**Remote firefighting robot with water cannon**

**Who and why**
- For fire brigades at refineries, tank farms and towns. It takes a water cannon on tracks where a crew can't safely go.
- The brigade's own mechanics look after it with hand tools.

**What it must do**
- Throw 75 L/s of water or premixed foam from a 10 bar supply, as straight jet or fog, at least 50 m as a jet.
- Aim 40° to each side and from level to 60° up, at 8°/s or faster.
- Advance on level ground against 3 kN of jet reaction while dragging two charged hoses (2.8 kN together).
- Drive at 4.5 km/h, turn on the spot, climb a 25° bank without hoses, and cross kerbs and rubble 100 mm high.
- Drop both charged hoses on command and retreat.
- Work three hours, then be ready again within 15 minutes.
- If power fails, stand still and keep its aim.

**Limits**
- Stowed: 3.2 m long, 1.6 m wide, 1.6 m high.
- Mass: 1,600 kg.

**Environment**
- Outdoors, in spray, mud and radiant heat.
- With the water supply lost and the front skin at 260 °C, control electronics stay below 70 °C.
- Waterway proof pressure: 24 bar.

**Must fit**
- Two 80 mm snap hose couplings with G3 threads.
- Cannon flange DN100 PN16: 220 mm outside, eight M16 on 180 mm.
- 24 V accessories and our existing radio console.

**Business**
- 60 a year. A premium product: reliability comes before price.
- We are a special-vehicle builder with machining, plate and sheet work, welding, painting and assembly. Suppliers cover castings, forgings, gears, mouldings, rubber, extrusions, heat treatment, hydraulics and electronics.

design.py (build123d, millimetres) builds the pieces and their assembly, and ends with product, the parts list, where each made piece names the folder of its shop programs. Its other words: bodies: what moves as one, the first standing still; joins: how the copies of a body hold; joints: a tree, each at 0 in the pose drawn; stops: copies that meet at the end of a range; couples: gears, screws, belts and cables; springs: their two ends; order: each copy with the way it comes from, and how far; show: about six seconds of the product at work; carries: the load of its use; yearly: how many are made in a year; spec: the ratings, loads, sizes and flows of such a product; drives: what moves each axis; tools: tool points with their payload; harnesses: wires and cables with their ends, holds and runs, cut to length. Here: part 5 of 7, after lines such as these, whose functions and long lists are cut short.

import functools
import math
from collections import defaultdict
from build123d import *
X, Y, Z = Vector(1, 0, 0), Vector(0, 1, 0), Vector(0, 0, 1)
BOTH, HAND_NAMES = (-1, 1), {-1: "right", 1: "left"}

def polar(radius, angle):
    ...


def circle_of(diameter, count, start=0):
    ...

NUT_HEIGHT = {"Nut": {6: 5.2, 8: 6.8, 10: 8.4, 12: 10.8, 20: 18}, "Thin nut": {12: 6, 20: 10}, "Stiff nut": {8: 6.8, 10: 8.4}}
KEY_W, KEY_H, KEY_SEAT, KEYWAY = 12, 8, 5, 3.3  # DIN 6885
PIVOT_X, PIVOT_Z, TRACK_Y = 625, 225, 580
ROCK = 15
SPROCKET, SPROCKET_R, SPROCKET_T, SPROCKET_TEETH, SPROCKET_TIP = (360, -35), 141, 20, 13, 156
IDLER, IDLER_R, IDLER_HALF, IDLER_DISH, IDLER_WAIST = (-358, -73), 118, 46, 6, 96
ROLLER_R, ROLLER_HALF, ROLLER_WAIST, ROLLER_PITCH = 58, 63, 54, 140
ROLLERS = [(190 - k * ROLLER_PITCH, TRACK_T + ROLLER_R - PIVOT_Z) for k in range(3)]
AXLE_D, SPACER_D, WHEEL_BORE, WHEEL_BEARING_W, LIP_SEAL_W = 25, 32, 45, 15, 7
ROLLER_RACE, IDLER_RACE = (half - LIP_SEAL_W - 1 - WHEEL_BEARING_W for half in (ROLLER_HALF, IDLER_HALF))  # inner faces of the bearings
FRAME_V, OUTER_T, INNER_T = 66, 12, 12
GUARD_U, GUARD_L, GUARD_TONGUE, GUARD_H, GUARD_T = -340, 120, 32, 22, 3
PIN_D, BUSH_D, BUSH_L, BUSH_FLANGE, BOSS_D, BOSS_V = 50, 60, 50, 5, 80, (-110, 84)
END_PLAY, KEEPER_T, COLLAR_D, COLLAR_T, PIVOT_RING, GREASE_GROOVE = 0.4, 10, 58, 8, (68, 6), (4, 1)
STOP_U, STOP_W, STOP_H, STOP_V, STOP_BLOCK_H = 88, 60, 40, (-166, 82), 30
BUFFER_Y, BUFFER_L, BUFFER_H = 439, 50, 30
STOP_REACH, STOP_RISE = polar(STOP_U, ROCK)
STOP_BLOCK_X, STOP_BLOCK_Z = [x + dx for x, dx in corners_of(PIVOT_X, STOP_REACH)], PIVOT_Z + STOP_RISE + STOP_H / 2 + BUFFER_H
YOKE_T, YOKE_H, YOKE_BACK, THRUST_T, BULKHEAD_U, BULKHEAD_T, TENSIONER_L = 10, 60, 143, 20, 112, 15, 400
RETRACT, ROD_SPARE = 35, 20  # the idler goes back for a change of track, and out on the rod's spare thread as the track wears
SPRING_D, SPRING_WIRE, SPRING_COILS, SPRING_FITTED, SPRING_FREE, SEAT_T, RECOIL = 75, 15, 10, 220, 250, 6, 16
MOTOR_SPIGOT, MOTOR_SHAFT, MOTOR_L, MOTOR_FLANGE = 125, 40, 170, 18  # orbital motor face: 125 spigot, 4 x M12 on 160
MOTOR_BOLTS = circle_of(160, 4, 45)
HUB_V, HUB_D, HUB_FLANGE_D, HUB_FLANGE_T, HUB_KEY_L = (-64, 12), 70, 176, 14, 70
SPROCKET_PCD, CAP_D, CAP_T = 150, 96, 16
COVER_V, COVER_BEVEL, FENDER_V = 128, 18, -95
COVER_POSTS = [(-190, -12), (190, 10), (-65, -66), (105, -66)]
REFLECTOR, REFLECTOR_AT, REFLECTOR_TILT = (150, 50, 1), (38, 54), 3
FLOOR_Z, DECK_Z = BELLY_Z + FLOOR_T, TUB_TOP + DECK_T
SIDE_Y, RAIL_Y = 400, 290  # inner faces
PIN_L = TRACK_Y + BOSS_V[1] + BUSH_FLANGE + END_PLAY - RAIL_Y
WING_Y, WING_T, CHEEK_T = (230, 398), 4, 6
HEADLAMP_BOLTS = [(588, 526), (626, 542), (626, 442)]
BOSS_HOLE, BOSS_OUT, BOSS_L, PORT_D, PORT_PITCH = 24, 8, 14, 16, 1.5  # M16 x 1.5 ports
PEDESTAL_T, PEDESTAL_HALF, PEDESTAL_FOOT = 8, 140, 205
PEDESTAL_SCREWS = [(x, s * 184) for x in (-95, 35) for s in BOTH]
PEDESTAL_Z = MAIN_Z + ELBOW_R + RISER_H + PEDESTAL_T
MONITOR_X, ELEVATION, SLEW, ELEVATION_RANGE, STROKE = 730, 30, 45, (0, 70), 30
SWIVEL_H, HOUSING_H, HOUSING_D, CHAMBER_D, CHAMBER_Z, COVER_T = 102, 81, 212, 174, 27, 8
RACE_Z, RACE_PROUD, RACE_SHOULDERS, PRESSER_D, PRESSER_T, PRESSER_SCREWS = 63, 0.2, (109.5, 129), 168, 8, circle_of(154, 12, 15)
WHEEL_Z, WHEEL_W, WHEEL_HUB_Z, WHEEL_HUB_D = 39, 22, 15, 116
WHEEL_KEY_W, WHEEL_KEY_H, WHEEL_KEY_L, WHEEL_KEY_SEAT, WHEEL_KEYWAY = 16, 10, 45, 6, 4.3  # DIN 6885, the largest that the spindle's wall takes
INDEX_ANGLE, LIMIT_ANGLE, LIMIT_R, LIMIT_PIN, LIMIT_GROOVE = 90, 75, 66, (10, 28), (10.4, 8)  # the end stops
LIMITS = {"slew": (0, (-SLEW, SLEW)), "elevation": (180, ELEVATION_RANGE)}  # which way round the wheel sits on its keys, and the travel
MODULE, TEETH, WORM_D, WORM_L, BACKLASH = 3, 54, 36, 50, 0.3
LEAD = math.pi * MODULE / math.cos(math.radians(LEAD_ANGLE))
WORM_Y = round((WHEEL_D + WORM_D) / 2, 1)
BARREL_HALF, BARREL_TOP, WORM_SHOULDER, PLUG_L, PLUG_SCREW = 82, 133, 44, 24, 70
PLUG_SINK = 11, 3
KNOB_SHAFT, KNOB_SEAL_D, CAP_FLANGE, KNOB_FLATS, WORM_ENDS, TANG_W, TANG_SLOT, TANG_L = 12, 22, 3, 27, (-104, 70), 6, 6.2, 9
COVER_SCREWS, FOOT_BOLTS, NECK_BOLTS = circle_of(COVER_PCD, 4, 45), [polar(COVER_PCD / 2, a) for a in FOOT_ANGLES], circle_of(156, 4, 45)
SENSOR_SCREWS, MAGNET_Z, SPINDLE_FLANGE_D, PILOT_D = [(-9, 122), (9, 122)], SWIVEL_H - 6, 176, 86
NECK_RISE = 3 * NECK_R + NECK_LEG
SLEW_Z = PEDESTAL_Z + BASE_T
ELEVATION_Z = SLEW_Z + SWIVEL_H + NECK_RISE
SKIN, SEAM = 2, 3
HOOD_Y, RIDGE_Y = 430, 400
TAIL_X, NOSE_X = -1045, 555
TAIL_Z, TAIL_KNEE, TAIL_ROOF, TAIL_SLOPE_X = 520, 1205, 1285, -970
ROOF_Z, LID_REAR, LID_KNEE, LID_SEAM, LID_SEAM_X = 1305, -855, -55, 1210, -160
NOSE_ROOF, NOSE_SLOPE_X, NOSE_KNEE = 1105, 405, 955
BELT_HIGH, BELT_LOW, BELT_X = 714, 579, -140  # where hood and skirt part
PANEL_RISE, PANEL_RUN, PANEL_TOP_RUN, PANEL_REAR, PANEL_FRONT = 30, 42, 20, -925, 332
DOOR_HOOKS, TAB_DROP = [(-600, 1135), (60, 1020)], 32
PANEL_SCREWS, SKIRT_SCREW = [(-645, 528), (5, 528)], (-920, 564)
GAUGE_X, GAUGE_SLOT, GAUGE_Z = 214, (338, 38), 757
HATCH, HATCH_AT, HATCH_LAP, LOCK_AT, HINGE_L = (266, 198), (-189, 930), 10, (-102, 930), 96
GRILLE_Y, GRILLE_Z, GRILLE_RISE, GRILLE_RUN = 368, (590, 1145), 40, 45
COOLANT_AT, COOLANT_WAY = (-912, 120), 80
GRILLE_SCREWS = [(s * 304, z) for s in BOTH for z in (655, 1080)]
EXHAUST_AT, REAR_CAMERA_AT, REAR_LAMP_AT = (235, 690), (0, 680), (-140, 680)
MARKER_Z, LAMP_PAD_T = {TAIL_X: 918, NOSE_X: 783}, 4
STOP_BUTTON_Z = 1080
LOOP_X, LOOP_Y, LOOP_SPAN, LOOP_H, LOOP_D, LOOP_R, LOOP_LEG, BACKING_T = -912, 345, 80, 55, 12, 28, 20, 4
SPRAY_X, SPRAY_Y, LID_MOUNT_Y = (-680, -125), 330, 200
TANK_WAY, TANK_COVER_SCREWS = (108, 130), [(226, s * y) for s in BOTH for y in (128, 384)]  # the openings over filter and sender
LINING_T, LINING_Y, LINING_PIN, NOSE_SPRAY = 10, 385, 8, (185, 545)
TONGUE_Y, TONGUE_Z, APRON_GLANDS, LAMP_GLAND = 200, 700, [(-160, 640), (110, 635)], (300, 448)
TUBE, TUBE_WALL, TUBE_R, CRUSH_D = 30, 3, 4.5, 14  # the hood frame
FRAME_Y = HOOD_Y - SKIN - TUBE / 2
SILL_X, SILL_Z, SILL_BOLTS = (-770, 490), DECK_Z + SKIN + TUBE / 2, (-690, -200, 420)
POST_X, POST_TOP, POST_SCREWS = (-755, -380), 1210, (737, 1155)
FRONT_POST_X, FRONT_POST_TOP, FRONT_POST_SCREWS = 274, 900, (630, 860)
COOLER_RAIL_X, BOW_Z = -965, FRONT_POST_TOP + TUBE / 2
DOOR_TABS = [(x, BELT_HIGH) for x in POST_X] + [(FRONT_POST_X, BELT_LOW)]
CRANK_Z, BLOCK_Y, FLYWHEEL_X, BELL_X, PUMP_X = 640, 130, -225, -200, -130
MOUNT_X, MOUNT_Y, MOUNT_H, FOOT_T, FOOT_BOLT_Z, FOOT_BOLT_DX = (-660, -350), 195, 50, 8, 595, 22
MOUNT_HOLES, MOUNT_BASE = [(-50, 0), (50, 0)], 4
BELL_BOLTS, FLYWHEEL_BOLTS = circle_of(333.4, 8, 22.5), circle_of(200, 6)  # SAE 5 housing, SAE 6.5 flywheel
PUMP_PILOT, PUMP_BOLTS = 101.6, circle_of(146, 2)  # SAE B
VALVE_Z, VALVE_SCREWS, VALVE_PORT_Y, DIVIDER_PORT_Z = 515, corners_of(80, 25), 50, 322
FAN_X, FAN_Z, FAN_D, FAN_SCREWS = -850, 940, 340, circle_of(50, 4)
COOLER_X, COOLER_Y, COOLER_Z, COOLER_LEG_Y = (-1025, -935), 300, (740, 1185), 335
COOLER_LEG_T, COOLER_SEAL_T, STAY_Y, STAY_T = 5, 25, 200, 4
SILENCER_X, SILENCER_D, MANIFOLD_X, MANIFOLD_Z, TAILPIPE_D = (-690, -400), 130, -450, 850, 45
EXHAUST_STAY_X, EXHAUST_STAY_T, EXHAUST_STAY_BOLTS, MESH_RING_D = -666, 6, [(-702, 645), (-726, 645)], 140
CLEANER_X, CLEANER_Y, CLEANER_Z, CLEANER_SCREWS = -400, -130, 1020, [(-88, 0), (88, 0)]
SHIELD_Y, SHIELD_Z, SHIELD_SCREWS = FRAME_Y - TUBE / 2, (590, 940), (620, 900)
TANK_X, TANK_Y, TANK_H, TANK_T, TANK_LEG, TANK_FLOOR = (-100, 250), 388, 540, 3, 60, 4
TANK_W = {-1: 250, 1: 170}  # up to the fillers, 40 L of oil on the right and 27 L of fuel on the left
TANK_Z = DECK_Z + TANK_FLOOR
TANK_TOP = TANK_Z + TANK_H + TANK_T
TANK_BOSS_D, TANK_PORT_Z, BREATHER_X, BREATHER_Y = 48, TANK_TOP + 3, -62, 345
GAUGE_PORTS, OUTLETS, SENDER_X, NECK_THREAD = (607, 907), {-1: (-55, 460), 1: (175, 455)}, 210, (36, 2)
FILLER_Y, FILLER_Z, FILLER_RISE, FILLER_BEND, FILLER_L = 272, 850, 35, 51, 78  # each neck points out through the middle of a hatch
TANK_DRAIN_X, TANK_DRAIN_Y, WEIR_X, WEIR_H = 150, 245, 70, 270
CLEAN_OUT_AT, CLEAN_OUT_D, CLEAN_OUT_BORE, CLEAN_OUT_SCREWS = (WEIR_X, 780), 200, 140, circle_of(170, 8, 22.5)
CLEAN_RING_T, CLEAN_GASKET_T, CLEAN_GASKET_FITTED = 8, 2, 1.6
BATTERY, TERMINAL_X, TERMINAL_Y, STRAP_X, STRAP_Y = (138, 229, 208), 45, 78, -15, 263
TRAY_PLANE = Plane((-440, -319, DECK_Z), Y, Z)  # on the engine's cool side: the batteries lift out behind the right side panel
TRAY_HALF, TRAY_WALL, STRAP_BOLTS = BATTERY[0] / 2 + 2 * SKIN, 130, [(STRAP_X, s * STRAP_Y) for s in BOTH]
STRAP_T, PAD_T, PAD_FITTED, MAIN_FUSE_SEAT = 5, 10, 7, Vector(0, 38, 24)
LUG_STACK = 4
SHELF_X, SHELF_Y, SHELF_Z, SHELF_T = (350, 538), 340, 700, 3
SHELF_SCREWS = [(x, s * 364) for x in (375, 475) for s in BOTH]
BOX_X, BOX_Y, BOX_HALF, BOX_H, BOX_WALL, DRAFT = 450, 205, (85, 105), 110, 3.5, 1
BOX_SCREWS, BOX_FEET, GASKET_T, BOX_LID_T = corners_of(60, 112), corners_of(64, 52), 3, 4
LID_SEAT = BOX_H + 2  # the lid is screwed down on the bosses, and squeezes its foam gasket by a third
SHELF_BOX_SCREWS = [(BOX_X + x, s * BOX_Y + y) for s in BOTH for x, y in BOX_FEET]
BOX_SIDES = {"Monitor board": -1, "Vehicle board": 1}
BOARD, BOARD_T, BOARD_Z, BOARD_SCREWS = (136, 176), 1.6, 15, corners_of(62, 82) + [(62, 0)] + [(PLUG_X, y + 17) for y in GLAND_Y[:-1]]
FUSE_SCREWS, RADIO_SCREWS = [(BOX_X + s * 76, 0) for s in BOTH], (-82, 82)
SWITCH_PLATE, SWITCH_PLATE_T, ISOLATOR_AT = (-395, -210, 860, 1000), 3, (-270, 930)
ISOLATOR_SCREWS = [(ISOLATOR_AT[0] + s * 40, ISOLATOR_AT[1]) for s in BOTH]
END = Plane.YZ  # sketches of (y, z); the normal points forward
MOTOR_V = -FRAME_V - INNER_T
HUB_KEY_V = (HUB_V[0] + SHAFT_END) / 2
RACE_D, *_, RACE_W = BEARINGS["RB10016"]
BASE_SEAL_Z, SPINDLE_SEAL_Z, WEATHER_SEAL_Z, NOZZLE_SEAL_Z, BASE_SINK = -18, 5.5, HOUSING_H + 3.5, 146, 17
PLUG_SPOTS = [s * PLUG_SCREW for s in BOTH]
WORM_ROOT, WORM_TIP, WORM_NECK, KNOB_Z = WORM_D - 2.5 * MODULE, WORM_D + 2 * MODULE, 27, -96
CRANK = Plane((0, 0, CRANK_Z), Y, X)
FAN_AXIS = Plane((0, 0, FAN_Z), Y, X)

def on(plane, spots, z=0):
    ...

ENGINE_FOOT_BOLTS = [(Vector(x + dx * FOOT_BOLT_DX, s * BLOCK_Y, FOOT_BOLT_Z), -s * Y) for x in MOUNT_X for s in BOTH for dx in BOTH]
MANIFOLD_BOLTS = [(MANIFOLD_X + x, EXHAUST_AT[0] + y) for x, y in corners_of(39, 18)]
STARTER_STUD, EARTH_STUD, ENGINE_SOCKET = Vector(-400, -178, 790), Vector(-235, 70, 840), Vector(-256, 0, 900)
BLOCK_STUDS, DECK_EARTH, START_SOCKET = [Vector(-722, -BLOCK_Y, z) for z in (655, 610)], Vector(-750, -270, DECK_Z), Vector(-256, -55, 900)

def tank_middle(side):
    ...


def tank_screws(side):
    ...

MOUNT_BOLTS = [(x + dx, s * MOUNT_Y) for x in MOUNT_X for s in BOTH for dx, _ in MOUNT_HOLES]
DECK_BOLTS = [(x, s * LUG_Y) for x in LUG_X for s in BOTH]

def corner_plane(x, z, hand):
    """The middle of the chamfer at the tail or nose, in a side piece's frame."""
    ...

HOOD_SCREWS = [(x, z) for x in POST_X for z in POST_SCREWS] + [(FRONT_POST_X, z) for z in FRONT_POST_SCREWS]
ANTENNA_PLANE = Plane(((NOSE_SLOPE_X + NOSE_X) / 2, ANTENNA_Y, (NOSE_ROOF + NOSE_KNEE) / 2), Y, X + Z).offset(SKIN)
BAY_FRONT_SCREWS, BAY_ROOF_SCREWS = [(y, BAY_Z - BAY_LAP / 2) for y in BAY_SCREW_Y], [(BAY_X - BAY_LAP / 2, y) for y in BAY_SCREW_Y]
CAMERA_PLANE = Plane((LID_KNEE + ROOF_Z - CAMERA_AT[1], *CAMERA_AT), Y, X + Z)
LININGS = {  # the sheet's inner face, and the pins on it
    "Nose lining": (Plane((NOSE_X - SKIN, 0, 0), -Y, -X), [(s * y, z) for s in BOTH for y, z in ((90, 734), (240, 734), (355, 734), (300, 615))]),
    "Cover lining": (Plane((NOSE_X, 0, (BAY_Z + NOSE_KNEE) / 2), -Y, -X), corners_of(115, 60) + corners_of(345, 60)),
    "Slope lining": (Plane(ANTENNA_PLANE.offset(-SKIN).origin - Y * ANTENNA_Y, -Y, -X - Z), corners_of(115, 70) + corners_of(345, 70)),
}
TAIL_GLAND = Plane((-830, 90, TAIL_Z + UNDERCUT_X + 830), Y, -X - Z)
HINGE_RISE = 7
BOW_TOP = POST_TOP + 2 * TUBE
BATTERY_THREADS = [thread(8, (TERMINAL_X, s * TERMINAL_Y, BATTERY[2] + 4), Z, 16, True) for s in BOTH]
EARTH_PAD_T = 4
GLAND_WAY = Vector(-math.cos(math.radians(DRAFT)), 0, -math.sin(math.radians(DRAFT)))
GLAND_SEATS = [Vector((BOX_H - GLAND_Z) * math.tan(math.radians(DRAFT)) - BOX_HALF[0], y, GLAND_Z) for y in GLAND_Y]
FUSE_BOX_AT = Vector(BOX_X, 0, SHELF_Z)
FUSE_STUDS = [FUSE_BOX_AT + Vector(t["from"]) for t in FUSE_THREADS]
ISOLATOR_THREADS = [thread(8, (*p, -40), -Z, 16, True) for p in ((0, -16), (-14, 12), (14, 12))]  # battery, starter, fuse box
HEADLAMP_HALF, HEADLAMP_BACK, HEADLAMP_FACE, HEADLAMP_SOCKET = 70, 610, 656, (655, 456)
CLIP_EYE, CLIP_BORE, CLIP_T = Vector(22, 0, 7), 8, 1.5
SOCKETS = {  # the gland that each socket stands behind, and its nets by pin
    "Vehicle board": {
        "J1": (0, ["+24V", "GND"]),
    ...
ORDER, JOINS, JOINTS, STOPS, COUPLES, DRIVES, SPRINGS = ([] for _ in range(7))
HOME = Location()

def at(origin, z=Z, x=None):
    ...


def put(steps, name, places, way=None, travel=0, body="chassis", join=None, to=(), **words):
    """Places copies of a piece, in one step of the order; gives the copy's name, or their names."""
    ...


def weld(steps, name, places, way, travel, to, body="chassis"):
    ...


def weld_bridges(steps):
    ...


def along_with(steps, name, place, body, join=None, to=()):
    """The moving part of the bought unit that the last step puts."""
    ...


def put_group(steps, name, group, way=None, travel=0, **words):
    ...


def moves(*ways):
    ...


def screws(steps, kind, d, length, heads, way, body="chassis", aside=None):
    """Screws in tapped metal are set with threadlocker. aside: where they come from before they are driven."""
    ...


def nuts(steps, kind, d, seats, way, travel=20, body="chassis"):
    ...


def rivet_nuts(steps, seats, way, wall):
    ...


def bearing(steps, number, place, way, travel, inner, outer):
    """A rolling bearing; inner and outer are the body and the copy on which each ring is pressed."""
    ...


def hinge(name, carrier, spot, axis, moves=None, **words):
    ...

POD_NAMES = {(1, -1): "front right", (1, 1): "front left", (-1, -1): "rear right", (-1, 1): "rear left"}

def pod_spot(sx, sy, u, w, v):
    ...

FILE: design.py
def fit_pod(sx, sy):
    name, out, ahead = POD_NAMES[sx, sy], sy * Y, sx * X
    pod, drive, idler, recoil = (f"{name} {part}" for part in ("pod", "sprocket", "idler", "recoil"))
    spot = functools.partial(pod_spot, sx, sy)

    def flat(u, w, v):
        return at(spot(u, w, v), -sx * Y, ahead)

    def axial(u, w, v, way=1):
        return at(spot(u, w, v), way * out, Z)

    def fill_wheel(group, kind, place, half, race, turning, fixed):
        """Bearings, tube, seals and spacers; gives the wheel, and the spacers that are tight on its axle."""
        copy, rings = put(group, kind, axial(*place, 0), body=turning), []
        for k in BOTH:
            bearing(group, 6205, axial(*place, k * race, k), k * out, 30, (fixed, ()), (turning, copy))
            if k < 0:
                put(group, f"{kind} tube", axial(*place, 0), out, 2 * half, fixed)
            put(group, "Wheel seal", axial(*place, k * (half - LIP_SEAL_W - 0.5), k), k * out, 20, turning, "press", copy)
            rings.append(put(group, "Idler spacer" if kind == "Idler" else "Wheel spacer", axial(*place, 0, k), k * out, 20, fixed))
        return copy, rings

    steps, frame, fork, yoke, wheel = [], [], [], [], []
    inner = put(frame, "Pod inner plate", flat(0, 0, -FRAME_V - INNER_T / 2), body=pod)
    boss = weld(frame, "Pod boss", axial(0, 0, 0), out, 80, inner, pod)
    bars = weld(frame, "Stop bar", [at(spot(k * STOP_U, 0, 0), out, ahead * k * STOP_REACH - Z * STOP_RISE) for k in BOTH], out, 250, inner, pod)
    bulkhead = weld(frame, "Spring bulkhead", at(spot(BULKHEAD_U, IDLER[1], 0), ahead, Y), out, 160, inner, pod)
    outer = weld(frame, "Pod outer plate", flat(0, 0, FRAME_V + OUTER_T / 2), out, 40, [boss, bulkhead, *bars], pod)  # on gauge bars that keep the rollers' room
    for k, t, plate in ((1, OUTER_T, outer), (-1, INNER_T, inner)):
        weld(frame, "Fork guard", at(spot(GUARD_U, 0, k * (FRAME_V + t)), k * sy * X, k * out), k * out, 100, plate, pod)
    weld(frame, "Cover post", [axial(*p, FRAME_V + OUTER_T) for p in COVER_POSTS], out, 40, outer, pod)
    put_group(steps, f"{name} frame", frame)
    for k, v in zip(BOTH, BOSS_V):
        put(steps, "Pivot bush", axial(0, 0, v, k), k * out, 110, pod, "press", boss)
        put(steps, "Pivot seal", axial(0, 0, v + k * BUSH_FLANGE / 2), k * out, 110, pod)

    hub, rings = fill_wheel(wheel, "Idler", IDLER, IDLER_HALF, IDLER_RACE, idler, recoil)
    back, seat = IDLER[0] + YOKE_BACK, BULKHEAD_U - SEAT_T - SPRING_FITTED
    bow = put(yoke, "Idler yoke", at(spot(*IDLER, 0), Z, ahead), body=recoil)
    weld(yoke, "Thrust plate", at(spot(back, IDLER[1], 0), ahead, Y), ahead, 30, bow, recoil)
    put_group(fork, f"{name} yoke", yoke)
    put(fork, "Tension rod", at(spot(back - ROD_SPARE, IDLER[1], 0), -ahead), ahead, 50, recoil)
    for kind, u in (("Thin nut", back + THRUST_T), ("Thin nut", seat - SEAT_T - 28), ("Nut", seat - SEAT_T - 18)):  # the last two set the preload once, before the rollers go in
        nuts(fork, kind, 20, [spot(u, IDLER[1], 0)], ahead, TENSIONER_L, recoil)
    moving_seat = put(fork, "Spring seat", at(spot(seat, IDLER[1], 0), ahead), ahead, 280, recoil)
    spring = put(fork, "Recoil spring", at(spot(seat, IDLER[1], 0), ahead), ahead, 280, pod)
    fixed_seat = put(fork, "Spring seat", at(spot(seat + SPRING_FITTED, IDLER[1], 0), -ahead), ahead, 280, pod)
    put_group(fork, f"{name} idler", wheel, -ahead, 160)
    put(fork, "Idler axle", axial(*IDLER, 0), out, 180, recoil, "press", rings)
    put_group(steps, f"{name} tensioner", fork, -ahead, 650)
    # Behind the bulkhead two nuts, jammed and bonded on the rod, cage the spring and are the rod's head. With the jam nut on the thrust plate
    # run back, 35 Nm on them screw the rod through that plate: the idler moves from 35 back to 15 out, and the preload stays as it is.
    (cage_nut,) = nuts(steps, "Nut", 20, [spot(BULKHEAD_U + BULKHEAD_T, IDLER[1], 0)], ahead, 50, recoil)
    nuts(steps, "Thin nut", 20, [spot(BULKHEAD_U + BULKHEAD_T + NUT_HEIGHT["Nut"][20], IDLER[1], 0)], ahead, 50, recoil)
    JOINTS.append({"name": recoil, "type": "slide", "on": pod, "moves": recoil, "at": list(spot(*IDLER, 0)), "axis": list(ahead), "range": [0, RECOIL]})
    SPRINGS.append({"copy": spring, "from": [recoil, list(spot(seat, IDLER[1], 0))], "to": [pod, list(spot(seat + SPRING_FITTED, IDLER[1], 0))]})
    hinge(idler, recoil, spot(*IDLER, 0), Y)
    running = [(idler, hub)]

    for n, place in enumerate(ROLLERS, 1):
        body, group = f"{name} roller {n}", []
        roller, rings = fill_wheel(group, "Roller", place, ROLLER_HALF, ROLLER_RACE, body, pod)
        put(group, "Roller axle", axial(*place, 0), -out, 140, pod, "press", rings)
        put_group(steps, body, group, -Z, 120)
        screws(steps, "Hex bolt", 12, 30, [spot(*place, FRAME_V + OUTER_T)], out, pod)
        screws(steps, "Hex bolt", 12, 30, [spot(*place, MOTOR_V)], -out, pod)
        hinge(body, pod, spot(*place, 0), Y)
        running.append((body, roller))

    axis = axial(*SPROCKET, 0)
    motor = put(steps, "Travel motor", axis, -out, 200, pod)
    shaft = along_with(steps, "Travel motor shaft", axis, drive)
    screws(steps, "Cap screw", 12, 30, on(Plane(axis), MOTOR_BOLTS, MOTOR_V - MOTOR_FLANGE), -out, pod)
    put(steps, "Hub key", axis * Pos(MOTOR_SHAFT / 2 - KEY_SEAT, 0, HUB_KEY_V), Z, 140, drive)
    put(steps, "Sprocket hub", axis, out, 180, drive)
    sprocket = put(steps, "Sprocket", flat(*SPROCKET, 0), body=drive, path=moves(out * 24, ahead * 300))
    screws(steps, "Hex bolt", 10, 35, on(Plane(axis), circle_of(SPROCKET_PCD, 6, 30), SPROCKET_T / 2), out, drive)
    put(steps, "Hub cap", axis * Pos(0, 0, HUB_V[1]), out, 120, drive)
    screws(steps, "Cap screw", 10, 25, [spot(*SPROCKET, HUB_V[1] + CAP_T - 10)], out, drive)
    track = put(steps, "Track", flat(0, 0, 0), body=pod, in_place="wound")
    put_group(ORDER, pod, steps, out, 400)
    end = PIN_L + RAIL_Y - TRACK_Y
    put(ORDER, "Keeper plate", axial(0, 0, end), out, 60)
    put(ORDER, "Grease bolt", axial(0, 0, end + KEEPER_T), out, 40)
    seats = [Vector(sx * (PIVOT_X + k * STOP_REACH), sy * BUFFER_Y, STOP_BLOCK_Z) for k in BOTH]
    buffers = put(ORDER, "Rubber buffer", [Pos(p) for p in seats], -Z, 10)
    screws(ORDER, "Hex bolt", 10, 40, [p + Z * STOP_BLOCK_H for p in seats], Z)

    hinge(f"{name} rock", "chassis", spot(0, 0, 0), Y, pod, range=[-ROCK, ROCK])
    hinge(drive, pod, spot(*SPROCKET, 0), Y)
    STOPS.extend({"joint": f"{name} rock", "at": -k * sx * ROCK, "between": [bar, buffer]} for k, bar, buffer in zip(BOTH, bars, buffers))
    STOPS.extend([{"joint": recoil, "at": 0, "between": [cage_nut, bulkhead]}, {"joint": recoil, "at": RECOIL, "between": [moving_seat, fixed_seat]}])
    COUPLES.extend({"follows": joint, "drive": drive, "between": [copy, sprocket], "belt": track} for joint, copy in running)
    DRIVES.append({"joint": drive, "by": [motor, shaft], "rated": 400, "peak": 500, "speed": 540, "brake": True})


def fit_pod_cover(sx, sy):
    pod, out, hand, cover = f"{POD_NAMES[sx, sy]} pod", sy * Y, -sx * sy, []
    face = at(pod_spot(sx, sy, 0, 0, COVER_V), out, -sy * X)
    side = put(cover, "Pod cover A" if hand > 0 else "Pod cover B", face, body=pod)
    weld(cover, "Pod fender", at(pod_spot(sx, sy, 0, 0, (COVER_V - COVER_BEVEL - 1.5 + FENDER_V) / 2), -sx * Y, sx * X), -out, 30, side, pod)
    for name, k in (("Red reflector", -1), ("White reflector", 1)):
        put(cover, name, face * Pos(hand * REFLECTOR_AT[0], REFLECTOR_AT[1]) * Rot(0, 0, hand * REFLECTOR_TILT) * Pos(k * (REFLECTOR[0] + 1) / 2, 0), out, 20, pod, "glue", side)
    put_group(ORDER, f"{pod} cover", cover, out, 250)
    screws(ORDER, "Painted screw", 8, 16, [pod_spot(sx, sy, *p, COVER_V) for p in COVER_POSTS], out, pod)


def side_place(s, rise=0):
    """The frame of a side piece of the hood; s is -1 on the right."""
    return at((0, s * (HOOD_Y + rise), 0), s * Y, -s * X)


def fit_deck():
    deck, ring = [], []
    plate = put(deck, "Deck", Pos(0, 0, DECK_Z))
    weld_bridges(deck)
    weld(deck, "Earth stud", Pos(DECK_EARTH), Z, 20, plate)
    for s in BOTH:
        wing = weld(deck, "Bumper wing", Pos(0, s * sum(WING_Y) / 2, 0), Z, 200, plate)
        weld(deck, "Bumper cheek", Pos(0, s * (WING_Y[1] + CHEEK_T / 2), 0), s * Y, 50, [plate, wing])
    for s in BOTH:
        put(deck, "Headlamp", Pos(0, s * (WING_Y[1] - HEADLAMP_HALF), 0), path=moves(X * -200, Z * 200))
        screws(deck, "Hex bolt", 8, 20, [(x, s * (WING_Y[1] + CHEEK_T), z) for x, z in HEADLAMP_BOLTS], s * Y)
    put_group(ORDER, "deck", deck, Z, 150)
    screws(ORDER, "Hex bolt", 12, 25, [(*p, DECK_Z) for p in DECK_BOLTS], Z)
    put(ORDER, "Pedestal", Pos(MONITOR_X, 0, PEDESTAL_Z), Z, 200)
    screws(ORDER, "Hex bolt", 12, 30, [(MONITOR_X + x, y, DECK_Z + PEDESTAL_T) for x, y in PEDESTAL_SCREWS], Z)
    tail = put(ring, "Tail skirt", HOME)
    weld(ring, "Grille post", [at((TAIL_X, *p), -X) for p in GRILLE_SCREWS if p[1] < BELT_HIGH], -X, 20, tail)
    sides = [weld(ring, f"Skirt {HAND_NAMES[s]}", side_place(s), s * Y, 60, tail) for s in BOTH]
    weld(ring, "Apron", Pos(NOSE_X, 0, 0), X, 30, sides)
    weld_bridges(ring)
    for s, side in zip(BOTH, sides):
        weld(ring, "Panel post", [at((x, s * HOOD_Y, z), s * Y) for x, z in PANEL_SCREWS], s * Y, 30, side)
    fit_glands(ring, [Vector(NOSE_X, *p) for p in APRON_GLANDS], X, SKIN)
    fit_glands(ring, [TAIL_GLAND.origin], TAIL_GLAND.z_dir, SKIN, "Small gland")
    for s in BOTH:
        fit_on_stud(ring, "Nose spray", Plane((NOSE_X, s * NOSE_SPRAY[0], NOSE_SPRAY[1]), Y, X))
    put_group(ORDER, "skirt", ring, Z, 250)
    for s in BOTH:
        seat = Vector(NOSE_X, s * LAMP_GLAND[0], LAMP_GLAND[1])
        put(ORDER, "Small gland", at(seat, X), path=moves(X * 14, Y * -s * 110, X * 300))
        put(ORDER, "Small lock nut", at(seat - X * SKIN, -X), -X, 30)


def fit_glands(steps, seats, way, wall, name="Cable gland"):
    put(steps, name, [at(p, way) for p in seats], way, 20)
    put(steps, "Small lock nut" if name == "Small gland" else "Lock nut", [at(p - way * wall, -way) for p in seats], -way, 15)


def fit_power_pack():
    pack, support = [], []
    put(ORDER, "Engine mount", [Pos(x, s * MOUNT_Y, DECK_Z) for x in MOUNT_X for s in BOTH], Z, 350)
    screws(ORDER, "Hex bolt", 8, 12, [(*p, DECK_Z + MOUNT_BASE) for p in MOUNT_BOLTS], Z)
    put(pack, "Engine", HOME)
    for s in BOTH:
        put(pack, "Engine foot", [at((x, 0, 0), Z, s * X) for x in MOUNT_X], s * Y, 150)
        screws(pack, "Hex bolt", 10, 25, [p - way * FOOT_T for p, way in ENGINE_FOOT_BOLTS if p.Y * s > 0], s * Y)
    put(pack, "Fan", at((FAN_X, 0, FAN_Z), -X, Y), -X, 30)
    screws(pack, "Cap screw", 6, 16, on(FAN_AXIS, FAN_SCREWS, FAN_X - 5), -X)
    put(pack, "Flexible coupling", Location(CRANK.offset(FLYWHEEL_X)), X, 50)
    screws(pack, "Cap screw", 8, 25, on(CRANK, FLYWHEEL_BOLTS, FLYWHEEL_X + 10), X)
    put(pack, "Bell housing", Location(CRANK.offset(BELL_X)), X, 80)
    screws(pack, "Cap screw", 10, 30, on(CRANK, BELL_BOLTS, BELL_X + 12), X)
    put(pack, "Tandem pump", HOME, X, 80)
    screws(pack, "Cap screw", 12, 30, on(CRANK, PUMP_BOLTS, PUMP_X + 14), X)
    put(pack, "Valve block", HOME, -Z, 150)
    screws(pack, "Cap screw", 10, 70, [(*p, VALVE_Z) for p in VALVE_SCREWS], -Z)
    put(pack, "Silencer", HOME, Y, 150)
    screws(pack, "Cap screw", 8, 25, [(*p, MANIFOLD_Z + 12) for p in MANIFOLD_BOLTS], Z)
    stay = put(support, "Exhaust stay", HOME)
    put(support, "Mesh ring", at((EXHAUST_STAY_X, *EXHAUST_AT), X), X, 30, join="crimp", to=stay)
    put_group(pack, "exhaust stay", support, -X, 250)
    screws(pack, "Cap screw", 8, 20, [(x, BLOCK_Y + EXHAUST_STAY_T, z) for x, z in EXHAUST_STAY_BOLTS], Y)
    put(pack, "Air cleaner", Pos(CLEANER_X, 0, CLEANER_Z), Z, 100)
    screws(pack, "Hex bolt", 8, 20, [(CLEANER_X + x, y, CLEANER_Z + 6) for x, y in CLEANER_SCREWS], Z)
    put_group(ORDER, "power pack", pack, Z, 300)
    for s in BOTH:
        screws(ORDER, "Hex bolt", 12, 25, [(x, s * MOUNT_Y, DECK_Z + MOUNT_H + FOOT_T) for x in MOUNT_X], Z, aside=[Y * s * 150, Z * 600])


def filler_plane(s):
    """Where a tank's filler neck stands on its elbow."""
    out, up = polar(1, FILLER_RISE)
    return Plane((TANK_X[0] - FILLER_BEND, s * FILLER_Y, FILLER_Z), -X, (0, s * out, up)).offset(FILLER_BEND)


CLEAN_OUT = Plane((CLEAN_OUT_AT[0], -TANK_Y, CLEAN_OUT_AT[1]), X, -Y)


def fit_tank(s, kind, unit, boss, valve):
    tank, middle, inside = [], tank_middle(s), s * (TANK_Y - TANK_W[s])
    floor = put(tank, f"{kind} tank floor", Pos(0, middle, DECK_Z))
    drain = at((TANK_DRAIN_X, s * TANK_DRAIN_Y, TANK_Z - BOSS_L), -Z, X)
    weld(tank, "Port boss", drain, -Z, 30, floor)
    front = weld(tank, f"{kind} tank front", Pos(0, s * TANK_Y, 0), Z, 30, floor)
    if kind == "Oil":
        weld(tank, "Tank baffle", Pos(WEIR_X, middle, TANK_Z), Y, 80, [floor, front])
        weld(tank, "Cleaning ring", Location(CLEAN_OUT), -Y, 30, front)
        weld(tank, "Port boss", [at((GAUGE_X, -TANK_Y - BOSS_OUT, z), -Y) for z in GAUGE_PORTS], -Y, 30, front)
    back = weld(tank, f"{kind} tank back", Pos(0, inside, 0), -s * Y, 220, [floor, front])
    outlet, filler = at((OUTLETS[s][0], inside - s * BOSS_OUT, OUTLETS[s][1]), -s * Y, X), filler_plane(s)
    weld(tank, boss, outlet, -s * Y, 30, back)
    elbow = weld(tank, "Filler elbow", Location(filler) * Pos(-FILLER_BEND, 0, -FILLER_BEND), -X, 50, back)
    weld(tank, "Filler neck", Location(filler), filler.z_dir, 100, elbow)
    roof = weld(tank, f"{kind} tank roof", Pos(0, middle, TANK_TOP), Z, 30, [front, back])
    breather, sender = Pos(BREATHER_X, s * BREATHER_Y, TANK_PORT_Z), Pos(SENDER_X, middle, TANK_PORT_Z)
    weld(tank, "Tank boss", [breather, sender], Z, 30, roof)
    weld_bridges(tank)
    put(tank, valve, outlet, -s * Y, 170)
    put(tank, "Drain cock", drain, -Z, 30)
    put(tank, "Breather", breather, Z, 60)
    put(tank, unit, sender, Z, 560)
    put_group(ORDER, f"{kind.lower()} tank", tank, Z, 800)
    inner, outer = ([(x, middle + y, TANK_Z) for x, y in tank_screws(s) if k * s * y > 0] for k in BOTH)
    screws(ORDER, "Hex bolt", 8, 12, inner, Z, aside=[Y * -s * 25, Z * 700])
    screws(ORDER, "Hex bolt", 8, 12, outer, Z, aside=[Y * s * 52, Z * 700])


def close_tanks():
    """What would stand in the way of the hood frame."""
    put(ORDER, "Level gauge", at((GAUGE_X, -TANK_Y - BOSS_OUT, 0), -Y, X), -Y, 80)
    put(ORDER, "Banjo screw", [at((GAUGE_X, -TANK_Y - BOSS_OUT - 16, z), -Y) for z in GAUGE_PORTS], -Y, 60)
    seat = CLEAN_OUT.offset(CLEAN_RING_T + CLEAN_GASKET_FITTED)
    put(ORDER, "Cleaning gasket", Location(CLEAN_OUT.offset(CLEAN_RING_T)), -Y, 80)
    put(ORDER, "Cleaning cover", Location(seat), -Y, 80)
    screws(ORDER, "Hex bolt", 6, 12, on(seat, CLEAN_OUT_SCREWS, TANK_T), -Y)
    for s in BOTH:
        mouth = filler_plane(s).offset(FILLER_L)
        put(ORDER, "Filler cap", Location(mouth), mouth.z_dir, 100)


TRAY_FLOOR = Location(TRAY_PLANE.offset(SKIN))
BATTERY_PLACES = [TRAY_FLOOR * Pos(0, s * (BATTERY[1] + 1) / 2) for s in BOTH]
BATTERY_STUDS = [(place * Pos(t["from"])).position for place in BATTERY_PLACES for t in BATTERY_THREADS]
MAIN_FUSE = Plane(BATTERY_STUDS[0], TRAY_PLANE.x_dir, Z)


def fit_batteries():
    tray, hold_down = [], []
    put(tray, "Battery tray", Location(TRAY_PLANE))
    weld_bridges(tray)
    put_group(ORDER, "battery tray", tray, path=moves(Z * 100, Y * -20, Z * 700))
    put(ORDER, "Battery", BATTERY_PLACES, Z, 800)
    strap = put(hold_down, "Battery strap", TRAY_FLOOR * Pos(STRAP_X, 0))
    put(hold_down, "Battery pad", TRAY_FLOOR * Pos(STRAP_X, 0, BATTERY[2] + PAD_FITTED), -Z, 240, join="glue", to=strap)
    put_group(ORDER, "battery strap", hold_down, Z, 800)
    screws(ORDER, "Hex bolt", 8, 16, on(TRAY_PLANE, STRAP_BOLTS, SKIN + STRAP_T), Z)
    put(ORDER, "Main fuse", Location(MAIN_FUSE), Z, 600)


def fit_electrics():
    shelf = []
    rivet_nuts(shelf, [(*p, SHELF_Z) for p in FUSE_SCREWS], Z, put(shelf, "Shelf", Pos(0, 0, DECK_Z)))
    put(shelf, "Fuse box", Pos(FUSE_BOX_AT), Z, 50)
    screws(shelf, "Cap screw", 6, 20, [(*p, SHELF_Z + 8) for p in FUSE_SCREWS], Z)
    for board, s in BOX_SIDES.items():
        box, floor = [], Plane.XY.shift_origin((BOX_X, s * BOX_Y, 0)).offset(SHELF_Z)
        case = put(box, "Control box", Location(floor))
        # the knurled inserts are melted in, not pressed cold
        put(box, "Case insert", [Pos(p) for p in on(floor, BOX_SCREWS, LID_SEAT)], Z, 20, join="press", to=case)
        put(box, "Case insert", [at(p, -Z) for p in on(floor, BOX_FEET)], -Z, 20, join="press", to=case)
        put(box, "Board insert", [Pos(p) for p in on(floor, BOARD_SCREWS, BOARD_Z)], Z, 120, join="press", to=case)
        put(box, board, Location(floor.offset(BOARD_Z)), Z, 120)
        screws(box, "Cap screw", 3, 8, on(floor, BOARD_SCREWS, BOARD_Z + BOARD_T), Z)
        glands = {k: "Narrow gland" if ref == "J2" else "Narrow barrier gland" if (board, ref) == ("Vehicle board", "J4") else "Barrier gland" for ref, (k, _) in SOCKETS[board].items()}
        for k, seat in enumerate(GLAND_SEATS):
            fit_glands(box, [floor.origin + seat], GLAND_WAY, BOX_WALL, glands.get(k, "Vent plug"))
        put_group(shelf, board.lower().replace("board", "box"), box, Z, 150)
    screws(shelf, "Cap screw", 4, 10, [(*p, SHELF_Z - SHELF_T) for p in SHELF_BOX_SCREWS], -Z)
    put_group(ORDER, "shelf", shelf, Z, 800)
    screws(ORDER, "Hex bolt", 8, 12, [(*p, DECK_Z + SHELF_T) for p in SHELF_SCREWS], Z)


def close_boxes():
    for s in BOTH:
        cover, seat = [], Plane((BOX_X, s * BOX_Y, SHELF_Z + LID_SEAT))
        lid = put(cover, "Box lid", Location(seat))
        put(cover, "Box gasket", Location(seat.offset(-GASKET_T)), -Z, 20, join="glue", to=lid)
        put_group(ORDER, f"{HAND_NAMES[s]} box lid", cover, Z, 500)
        screws(ORDER, "Cap screw", 4, 12, on(seat, BOX_SCREWS, BOX_LID_T), Z)


SWITCH_PLANE = Plane((0, TUBE / 2 - FRAME_Y, 0), X, -Y)
RADIO_PLANE = Plane((FRONT_POST_X + TUBE / 2, 0, BOW_Z), Y, X)


def fit_frame():
    frame, rails, fronts, posts = [], [], [], {}
    cross = put(frame, "Cooler rail", at((COOLER_RAIL_X, 0, SKIRT_SCREW[1]), Y, Z))
    weld(frame, "Cooler leg", [Pos(COOLER_RAIL_X, s * COOLER_LEG_Y, 0) for s in BOTH], -X, 80, cross)
    for s in BOTH:
        y = s * FRAME_Y
        outrigger = weld(frame, "Outrigger", at((0, y, SKIRT_SCREW[1]), X, s * Y), s * Y, 40, cross)
        rear = weld(frame, "Frame post", at((POST_X[0], y, 0), Z, s * Y), s * Y, 40, outrigger)
        sill = weld(frame, "Frame sill", at((0, y, SILL_Z), X, Z), -Z, 40, rear)
        middle = weld(frame, "Frame post", at((POST_X[1], y, 0), Z, s * Y), s * Y, 40, sill)
        fronts.append(weld(frame, "Front post", at((FRONT_POST_X, y, 0), Z, s * Y), s * Y, 40, sill))
        rails.append(weld(frame, "Top rail", at((0, y, POST_TOP + TUBE / 2), X, Z), Z, 40, [rear, middle]))
        posts |= {(s, x): post for x, post in zip((*POST_X, FRONT_POST_X), (rear, middle, fronts[-1]))}
    bows = weld(frame, "Roof bow", [at((x, 0, BOW_TOP - TUBE / 2), Y, Z) for x in SPRAY_X], Z, 40, rails)
    weld(frame, "Cooler stay", [Pos(0, s * STAY_Y, 0) for s in BOTH], -Z, 40, bows[0])
    front_bow = weld(frame, "Front bow", at((FRONT_POST_X, 0, BOW_Z), Y, X), Z, 400, fronts)
    plate = weld(frame, "Switch plate", Location(SWITCH_PLANE), Y, 40, posts[-1, POST_X[1]])
    weld_bridges(frame)
    side_screws = HOOD_SCREWS + [(x, z - TAB_DROP) for x, z in DOOR_TABS]
    for (s, x), post in posts.items():
        rivet_nuts(frame, [(x, s * (HOOD_Y - SKIN), p[1]) for p in side_screws if p[0] == x], s * Y, post)
    for x, bow in zip(SPRAY_X, bows):
        rivet_nuts(frame, [(x, s * y, BOW_TOP) for s in BOTH for y in (SPRAY_Y, LID_MOUNT_Y)], Z, bow)
    rivet_nuts(frame, on(RADIO_PLANE, [(y, 0) for y in RADIO_SCREWS]), X, front_bow)
    rivet_nuts(frame, on(SWITCH_PLANE, ISOLATOR_SCREWS), -Y, plate)
    for x in POST_X:
        rivet_nuts(frame, [(x, SHIELD_Y, z) for z in SHIELD_SCREWS], -Y, posts[1, x])
    put(frame, "Heat shield", HOME, -Y, 60)
    screws(frame, "Hex bolt", 6, 16, [(x, SHIELD_Y - SKIN, z) for x in POST_X for z in SHIELD_SCREWS], -Y)
    for s in BOTH:
        put(frame, "Crush sleeve", [Pos(x, s * FRAME_Y, SILL_Z + TUBE / 2) for x in SILL_BOLTS], Z, 40)
        put(frame, "Crush sleeve", at((SKIRT_SCREW[0], s * (FRAME_Y - TUBE / 2), SKIRT_SCREW[1]), -s * Y), -s * Y, 40)
    put_group(ORDER, "hood frame", frame, Z, 800)
    for s in BOTH:
        screws(ORDER, "Hex bolt", 8, 40, [(x, s * FRAME_Y, SILL_Z + TUBE / 2) for x in SILL_BOLTS], Z, aside=[Z * 300, Y * s * 200])
        screws(ORDER, "Button screw", 8, 45, [(SKIRT_SCREW[0], s * HOOD_Y, SKIRT_SCREW[1])], s * Y)
        nuts(ORDER, "Stiff nut", 8, [(SKIRT_SCREW[0], s * (FRAME_Y - TUBE / 2), SKIRT_SCREW[1])], -s * Y, 120)
    put(ORDER, "Cooler", HOME, path=moves(X * -50, Z * 560))
    screws(ORDER, "Hex bolt", 10, 30, [(COOLER_RAIL_X, s * COOLER_LEG_Y, COOLER_Z[0] + 8) for s in BOTH], Z)
    nuts(ORDER, "Stiff nut", 10, [(COOLER_RAIL_X, s * COOLER_LEG_Y, COOLER_Z[0] - COOLER_LEG_T) for s in BOTH], -Z)
    screws(ORDER, "Hex bolt", 8, 16, [(COOLER_RAIL_X, s * STAY_Y, COOLER_Z[1] + STAY_T) for s in BOTH], Z)
    put(ORDER, "Isolator", Location(SWITCH_PLANE) * Pos(*ISOLATOR_AT), -Y, 100)
    screws(ORDER, "Cap screw", 6, 20, on(SWITCH_PLANE, ISOLATOR_SCREWS, 8), -Y)
    put(ORDER, "Feed fuse", Location(FEED_FUSE), Y, 40)
    put(ORDER, "Radio", Location(RADIO_PLANE), Z, 450)
    screws(ORDER, "Cap screw", 6, 20, on(RADIO_PLANE, [(y, 0) for y in RADIO_SCREWS], 8), X)
    close_tanks()
    for name, y in (("Spray head", SPRAY_Y), ("Lid mount", LID_MOUNT_Y)):
        put(ORDER, name, [Pos(x, s * y, BOW_TOP) for x in SPRAY_X for s in BOTH], Z, 70)


ISOLATOR_STUDS = [(Location(SWITCH_PLANE) * Pos(*ISOLATOR_AT) * Pos(t["from"])).position for t in ISOLATOR_THREADS]
FEED_FUSE = Plane(ISOLATOR_STUDS[2], -X, Y)
MAIN_STUD, FEED_STUD = (fuse.from_local_coords(MAIN_FUSE_SEAT) for fuse in (MAIN_FUSE, FEED_FUSE))


def fit_terminal_nuts():
    """After the cables are laid; the batteries' come last."""
    upright = [EARTH_STUD, DECK_EARTH + Z * EARTH_PAD_T, *FUSE_STUDS, MAIN_STUD, *BATTERY_STUDS]
    nuts(ORDER, "Nut", 8, [p + Y * LUG_STACK for p in ISOLATOR_STUDS], Y, 40)
    for stud, way, travel in ((FEED_STUD, Y, 40), *((p, -Y, 130) for p in BLOCK_STUDS)):
        nuts(ORDER, "Nut", 8, [stud + way * LUG_STACK], way, travel)
    put(ORDER, "Nut M8", at(STARTER_STUD + Z * LUG_STACK, Z), path=moves(Z * 100, Y * -45, Z * 500))  # past the air cleaner
    for stud in upright:
        nuts(ORDER, "Nut", 8, [stud + Z * LUG_STACK], Z, 40)


def fit_on_stud(steps, name, plane, pad=0):
    put(steps, name, Location(plane.offset(pad)), plane.z_dir, 40)
    nuts(steps, "Thin nut", 12, [plane.offset(-SKIN).origin], -plane.z_dir)


def hood_corner(x, z, s):
    return Plane(side_place(s) * Location(corner_plane(x, z, -s)))


GRILLE_PLANE = Plane((TAIL_X - GRILLE_RISE, 0, 0), -Y, -X)


def on_grille(y, z):
    return GRILLE_PLANE.shift_origin((GRILLE_PLANE.origin.X, y, z))


def weld_pins(steps, name, sheet):
    plane, spots = LININGS[name]
    return weld(steps, "Lining pin", [at(p, plane.z_dir) for p in on(plane, spots)], plane.z_dir, 20, sheet)

def fit_lining(steps, name, pins):
    plane, spots = LININGS[name]
    put(steps, name, Location(plane), plane.z_dir, 30)
    clips = put(steps, "Lining clip", [at(p, plane.z_dir) for p in on(plane, spots, LINING_T - 1)], plane.z_dir, 20)
    JOINS.extend([*pair, "clamp"] for pair in zip(clips, pins))


def fit_hood():
    hood, nose, grille, lid = [], [], [], []
    outlet = at((SILENCER_X[0], *EXHAUST_AT), -X, Z)
    tailpipe = put(ORDER, "Tailpipe", outlet, -X, 420)
    put(ORDER, "Exhaust clamp", outlet * Pos(0, 0, 30), -X, 420, join="clamp", to=["Silencer-1", tailpipe])
    put(ORDER, "Pipe lagging", outlet, -X, 420, join="crimp", to=tailpipe)
    put(ORDER, "Cooler seal", Pos(COOLER_X[0], 0, 0), -X, 100, join="glue", to="Cooler-1")
    right = put(hood, "Hood side right", side_place(-1))
    strips = [weld(hood, name, HOME, Y, 30, right) for name in ("Hood tail", "Hood nose", "Nose roof")]
    weld(hood, "Hood side left", side_place(1), Y, 30, strips)
    weld(hood, "Grille post", [at((TAIL_X, *p), -X) for p in GRILLE_SCREWS if p[1] > BELT_HIGH], -X, 20, strips[0])
    pins = weld_pins(hood, "Nose lining", strips[1])
    for s in BOTH:
        loop, legs = [], [Vector(LOOP_X + k * LOOP_SPAN / 2, s * LOOP_Y, TAIL_ROOF) for k in BOTH]
        put(loop, "Roof loop", Pos(LOOP_X, s * LOOP_Y, TAIL_ROOF))
        nuts(loop, "Thin nut", LOOP_D, [p + Z * NUT_HEIGHT["Thin nut"][LOOP_D] for p in legs], -Z, 30)
        put_group(hood, f"{HAND_NAMES[s]} roof loop", loop, Z, 80)
        put(hood, "Loop backing", Pos(LOOP_X, s * LOOP_Y, TAIL_ROOF - SKIN), -Z, 30)
        nuts(hood, "Nut", LOOP_D, [p - Z * (SKIN + BACKING_T) for p in legs], -Z)
        for x, z in MARKER_Z.items():
            corner = hood_corner(x, z, s)
            put(hood, "Lamp pad", Location(corner), corner.z_dir, 40)
            fit_on_stud(hood, "Marker lamp", corner, LAMP_PAD_T - 0.5)
    rivet_nuts(hood, on(END, BAY_FRONT_SCREWS, NOSE_X), X, strips[1])
    rivet_nuts(hood, on(Plane.XY, BAY_ROOF_SCREWS + TANK_COVER_SCREWS, NOSE_ROOF), Z, strips[2])
    fit_lining(hood, "Nose lining", pins)
    corner = hood_corner(TAIL_X, STOP_BUTTON_Z, 1)
    put(hood, "Stop button", Location(corner), corner.z_dir, 60)
    put(hood, "Button nut", at(corner.offset(-SKIN).origin, -corner.z_dir), -corner.z_dir, 40)
    put(hood, "Access plug", Pos(*COOLANT_AT, TAIL_ROOF), Z, 20, join="snap", to=strips[0])
    put_group(ORDER, "hood", hood, Z, 800)
    cover = put(nose, "Nose cover", HOME)
    pinned = {name: weld_pins(nose, name, cover) for name in ("Slope lining", "Cover lining")}
    fit_on_stud(nose, "Antenna", ANTENNA_PLANE)
    for name, pins in pinned.items():
        fit_lining(nose, name, pins)
    put_group(ORDER, "nose cover", nose, Z, 800)
    screws(ORDER, "Painted screw", 6, 16, on(END, BAY_FRONT_SCREWS, NOSE_X + SKIN), X)
    put(ORDER, "Tank cover", Pos(0, 0, NOSE_ROOF), Z, 400)
    screws(ORDER, "Painted screw", 6, 16, on(Plane.XY, BAY_ROOF_SCREWS + TANK_COVER_SCREWS, NOSE_ROOF + SKIN), Z)
    put(grille, "Rear grille", Location(GRILLE_PLANE))
    fit_on_stud(grille, "Camera", on_grille(*REAR_CAMERA_AT))
    fit_on_stud(grille, "Rear lamp", on_grille(*REAR_LAMP_AT))
    put_group(ORDER, "grille", grille, -X, 150)
    screws(ORDER, "Button screw", 8, 16, [(TAIL_X - GRILLE_RISE, *p) for p in GRILLE_SCREWS], -X)
    top = put(lid, "Lid top", HOME)
    for s in BOTH:
        weld(lid, f"Lid side {HAND_NAMES[s]}", side_place(s), s * Y, 30, top)
    fit_on_stud(lid, "Front camera", CAMERA_PLANE)
    put_group(ORDER, "lid", lid, Z, 300)
    screws(ORDER, "Painted screw", 6, 12, [(x, s * LID_MOUNT_Y, ROOF_Z) for x in SPRAY_X for s in BOTH], Z)


def fit_side_panels(s):
    door, out = [], s * Y
    panel = put(door, f"Side panel {HAND_NAMES[s]}", side_place(s, PANEL_RISE))
    for name, spots in (("Panel hook", DOOR_HOOKS), ("Panel tab", DOOR_TABS)):
        weld(door, name, [side_place(s) * Pos(-s * x, z) for x, z in spots], -out, 40, panel)
    face, hatch, latch = s * (HOOD_Y + PANEL_RISE), f"{HAND_NAMES[s]} hatch", f"{HAND_NAMES[s]} hatch lock"
    pin = Vector(HATCH_AT[0] - HATCH[0] / 2 - 2, face + s * HINGE_RISE, HATCH_AT[1])
    lock = Vector(LOCK_AT[0], face + s * SKIN, LOCK_AT[1])
    flap = put(door, "Hatch", at((HATCH_AT[0], face, HATCH_AT[1]), out, X), out, 20, hatch)
    weld(door, "Hinge leaf", at(pin, -s * Z, X), out, 20, panel)
    along_with(door, "Hinge wing", at(pin, -s * Z, X), hatch, "weld", flap)
    barrel = put(door, "Lock barrel", at(lock, out, X), out, 30, hatch)
    put(door, "Lock nut", at(lock - out * SKIN, -out), -out, 40, hatch)
    cam = put(door, "Lock cam", at(lock, out, X), -out, 50, latch)
    hinge(hatch, "chassis", pin, s * Z, range=[0, 100], after={latch: 90}, holds_by=[cam, panel])
    hinge(latch, hatch, lock, Y, range=[0, 90], holds_by=[barrel, cam])
    put_group(ORDER, f"{HAND_NAMES[s]} side panel", door, path=moves(Z * -14, out * 300))
    screws(ORDER, "Button screw", 6, 16, [(x, s * (HOOD_Y + SKIN), z - TAB_DROP) for x, z in DOOR_TABS], out)
    put(ORDER, f"Skirt panel {HAND_NAMES[s]}", side_place(s, PANEL_RISE), out, 300)
    screws(ORDER, "Button screw", 8, 16, [(x, s * (HOOD_Y + PANEL_RISE), z) for x, z in PANEL_SCREWS], out)


def screw_down_hood():
    for s in BOTH:
        screws(ORDER, "Button screw", 6, 16, [(x, s * HOOD_Y, z) for x, z in HOOD_SCREWS], s * Y)


AIM = Vector(polar(1, ELEVATION)[0], 0, polar(1, ELEVATION)[1])
TRUNNION = Vector(MONITOR_X, 0, ELEVATION_Z)
SLEW_PLANE = Plane((MONITOR_X, 0, SLEW_Z), -Y, Z)
ELEVATION_PLANE = Plane(TRUNNION - Y * SWIVEL_H / 2, -AIM, Y)
OUTLET = Plane(TRUNNION + AIM * NECK_RISE, Y, AIM)
CLIPS = {"slew": [(2, 180)], "elevation": [(0, 45), (1, 125)]}  # cover screw, and the way the clip points


def fit_swivel(joint, plane, way, case, turning, angle):
    """Built on the bench. The housing is on the body case; the spindle is on the body turning, at an angle from its index."""
    here, up, worm_body, steps, core, carrier = Location(plane), plane.z_dir, f"{joint} worm", [], [], []
    housing = put(steps, "Swivel housing", here, body=case)
    put(steps, "Seal sleeve", here, -up, 20, case, "press", housing)
    keyed = here * Rot(0, 0, INDEX_ANGLE + angle)
    radial, geared = Plane(keyed).x_dir, keyed * Rot(0, 0, LIMITS[joint][0])
    spindle = put(core, "Swivel spindle", keyed, body=turning)
    put(core, "Index magnet", keyed * at((SPINDLE_FLANGE_D / 2 - 3, 0, MAGNET_Z), X), radial, 10, turning, "glue", spindle)
    put(core, "Face seal", here * Pos(0, 0, WEATHER_SEAL_Z), -up, 100, turning)
    cover = put(carrier, "Swivel cover", here, body=case)
    bearing(carrier, "RB10016", here * Pos(0, 0, RACE_Z), -up, 30, (turning, spindle), (case, cover))
    put(carrier, "Presser ring", here * Pos(0, 0, RACE_Z), -up, 20, case)
    screws(carrier, "Button screw", 6, 20, on(plane, PRESSER_SCREWS, RACE_Z - PRESSER_T), -up, case)
    put_group(core, f"{joint} bearing", carrier, -up, 100)  # pressed on by its inner ring
    for k in BOTH:
        put(core, "Wheel key", keyed * Rot(0, 0, 90 - 90 * k) * Pos(RACE_D / 2 - WHEEL_KEY_SEAT, 0, WHEEL_Z), body=turning, path=moves(radial * k * (WHEEL_KEY_SEAT + 1), -up * 80))
    wheel = put(core, "Worm wheel", geared * Pos(0, 0, WHEEL_Z), -up, 80, turning, "press", spindle)
    pin = put(core, "Limit pin", geared * Pos(*polar(LIMIT_R, LIMIT_ANGLE), CHAMBER_Z - LIMIT_GROOVE[1] + 0.5), -up, 60, turning, "press", wheel)
    STOPS.extend({"joint": joint, "at": end - angle, "between": [pin, housing]} for end in LIMITS[joint][1])
    put(core, "Retaining ring", here * Pos(0, 0, WHEEL_HUB_Z), -up, 30, turning)
    put(core, "Swivel seal", here * Pos(0, 0, SPINDLE_SEAL_Z), -up, 20, turning)
    put_group(steps, f"{joint} spindle", core, up, 90)
    heads = on(plane, COVER_SCREWS, HOUSING_H + COVER_T)
    for k, turn in CLIPS[joint]:
        put(steps, "Cable clip", here * Pos(*COVER_SCREWS[k], HOUSING_H + COVER_T) * Rot(0, 0, turn), up, 30, case)
        heads[k] += up * CLIP_T
    screws(steps, "Cap screw", 8, 25, heads, up, case)
    axis = here * at((0, WORM_Y, WHEEL_Z), -X, -Y)
    centre, toward = axis.position, -plane.x_dir
    worm = put(steps, "Worm", axis * Rot(0, 0, angle * TEETH), -toward, 180, worm_body, lead=LEAD, at=list(centre))
    for k in BOTH:
        bearing(steps, 6204, at(centre + toward * k * WORM_SHOULDER, toward * k), toward * k, 70, (worm_body, worm), (case, housing))
    cap = put(steps, "Worm cap", at(centre - toward * BARREL_HALF, -toward, plane.y_dir), -toward, 60, case)
    put(steps, "Worm seal", at(centre - toward * (BARREL_HALF + CAP_FLANGE - LIP_SEAL_W), -toward), -toward, 40, case, "press", cap)
    knob = at(centre + toward * KNOB_Z, -toward, up) * Rot(0, 0, 90)
    put(steps, "Override hexagon", knob, -toward, 30, worm_body)
    put(steps, "Set screw", knob * at((0, -KNOB_SHAFT / 2 - 7.98, 0), -Y), up, 60, worm_body)
    seat = at(centre + toward * BARREL_HALF, toward, up)
    motor = put(steps, "Gearmotor", seat, toward, 60, case)
    shaft = along_with(steps, "Gearmotor shaft", seat, worm_body)
    screws(steps, "Cap screw", 6, 25, on(plane, [(x, WORM_Y) for x in PLUG_SPOTS], HOUSING_H - PLUG_SINK[1]), up, case)
    screws(steps, "Cap screw", 6, 20, on(plane, [(x, BARREL_TOP) for x in PLUG_SPOTS], WHEEL_Z), plane.y_dir, case)
    put(steps, "Grease nipple", here * at((0, BARREL_TOP, WHEEL_Z), Y), plane.y_dir, 30, case)
    put(steps, "Index sensor", here * Pos(0, 0, HOUSING_H), plane.y_dir, 60, case)
    screws(steps, "Cap screw", 4, 12, on(plane, SENSOR_SCREWS, HOUSING_H + 4), up, case)
    put_group(ORDER, f"{joint} swivel", steps, way, 800)
    hinge(worm_body, case, centre, toward)
    COUPLES.append({"follows": worm_body, "drive": joint, "ratio": -TEETH, "between": [worm, wheel]})
    # The board limits the current to the 3.2 kN of thrust that the worm's bearings take. The brake is the self-locking worm
    DRIVES.append({"joint": joint, "by": [motor, shaft], "rated": 200, "peak": 260, "speed": 9, "brake": True})
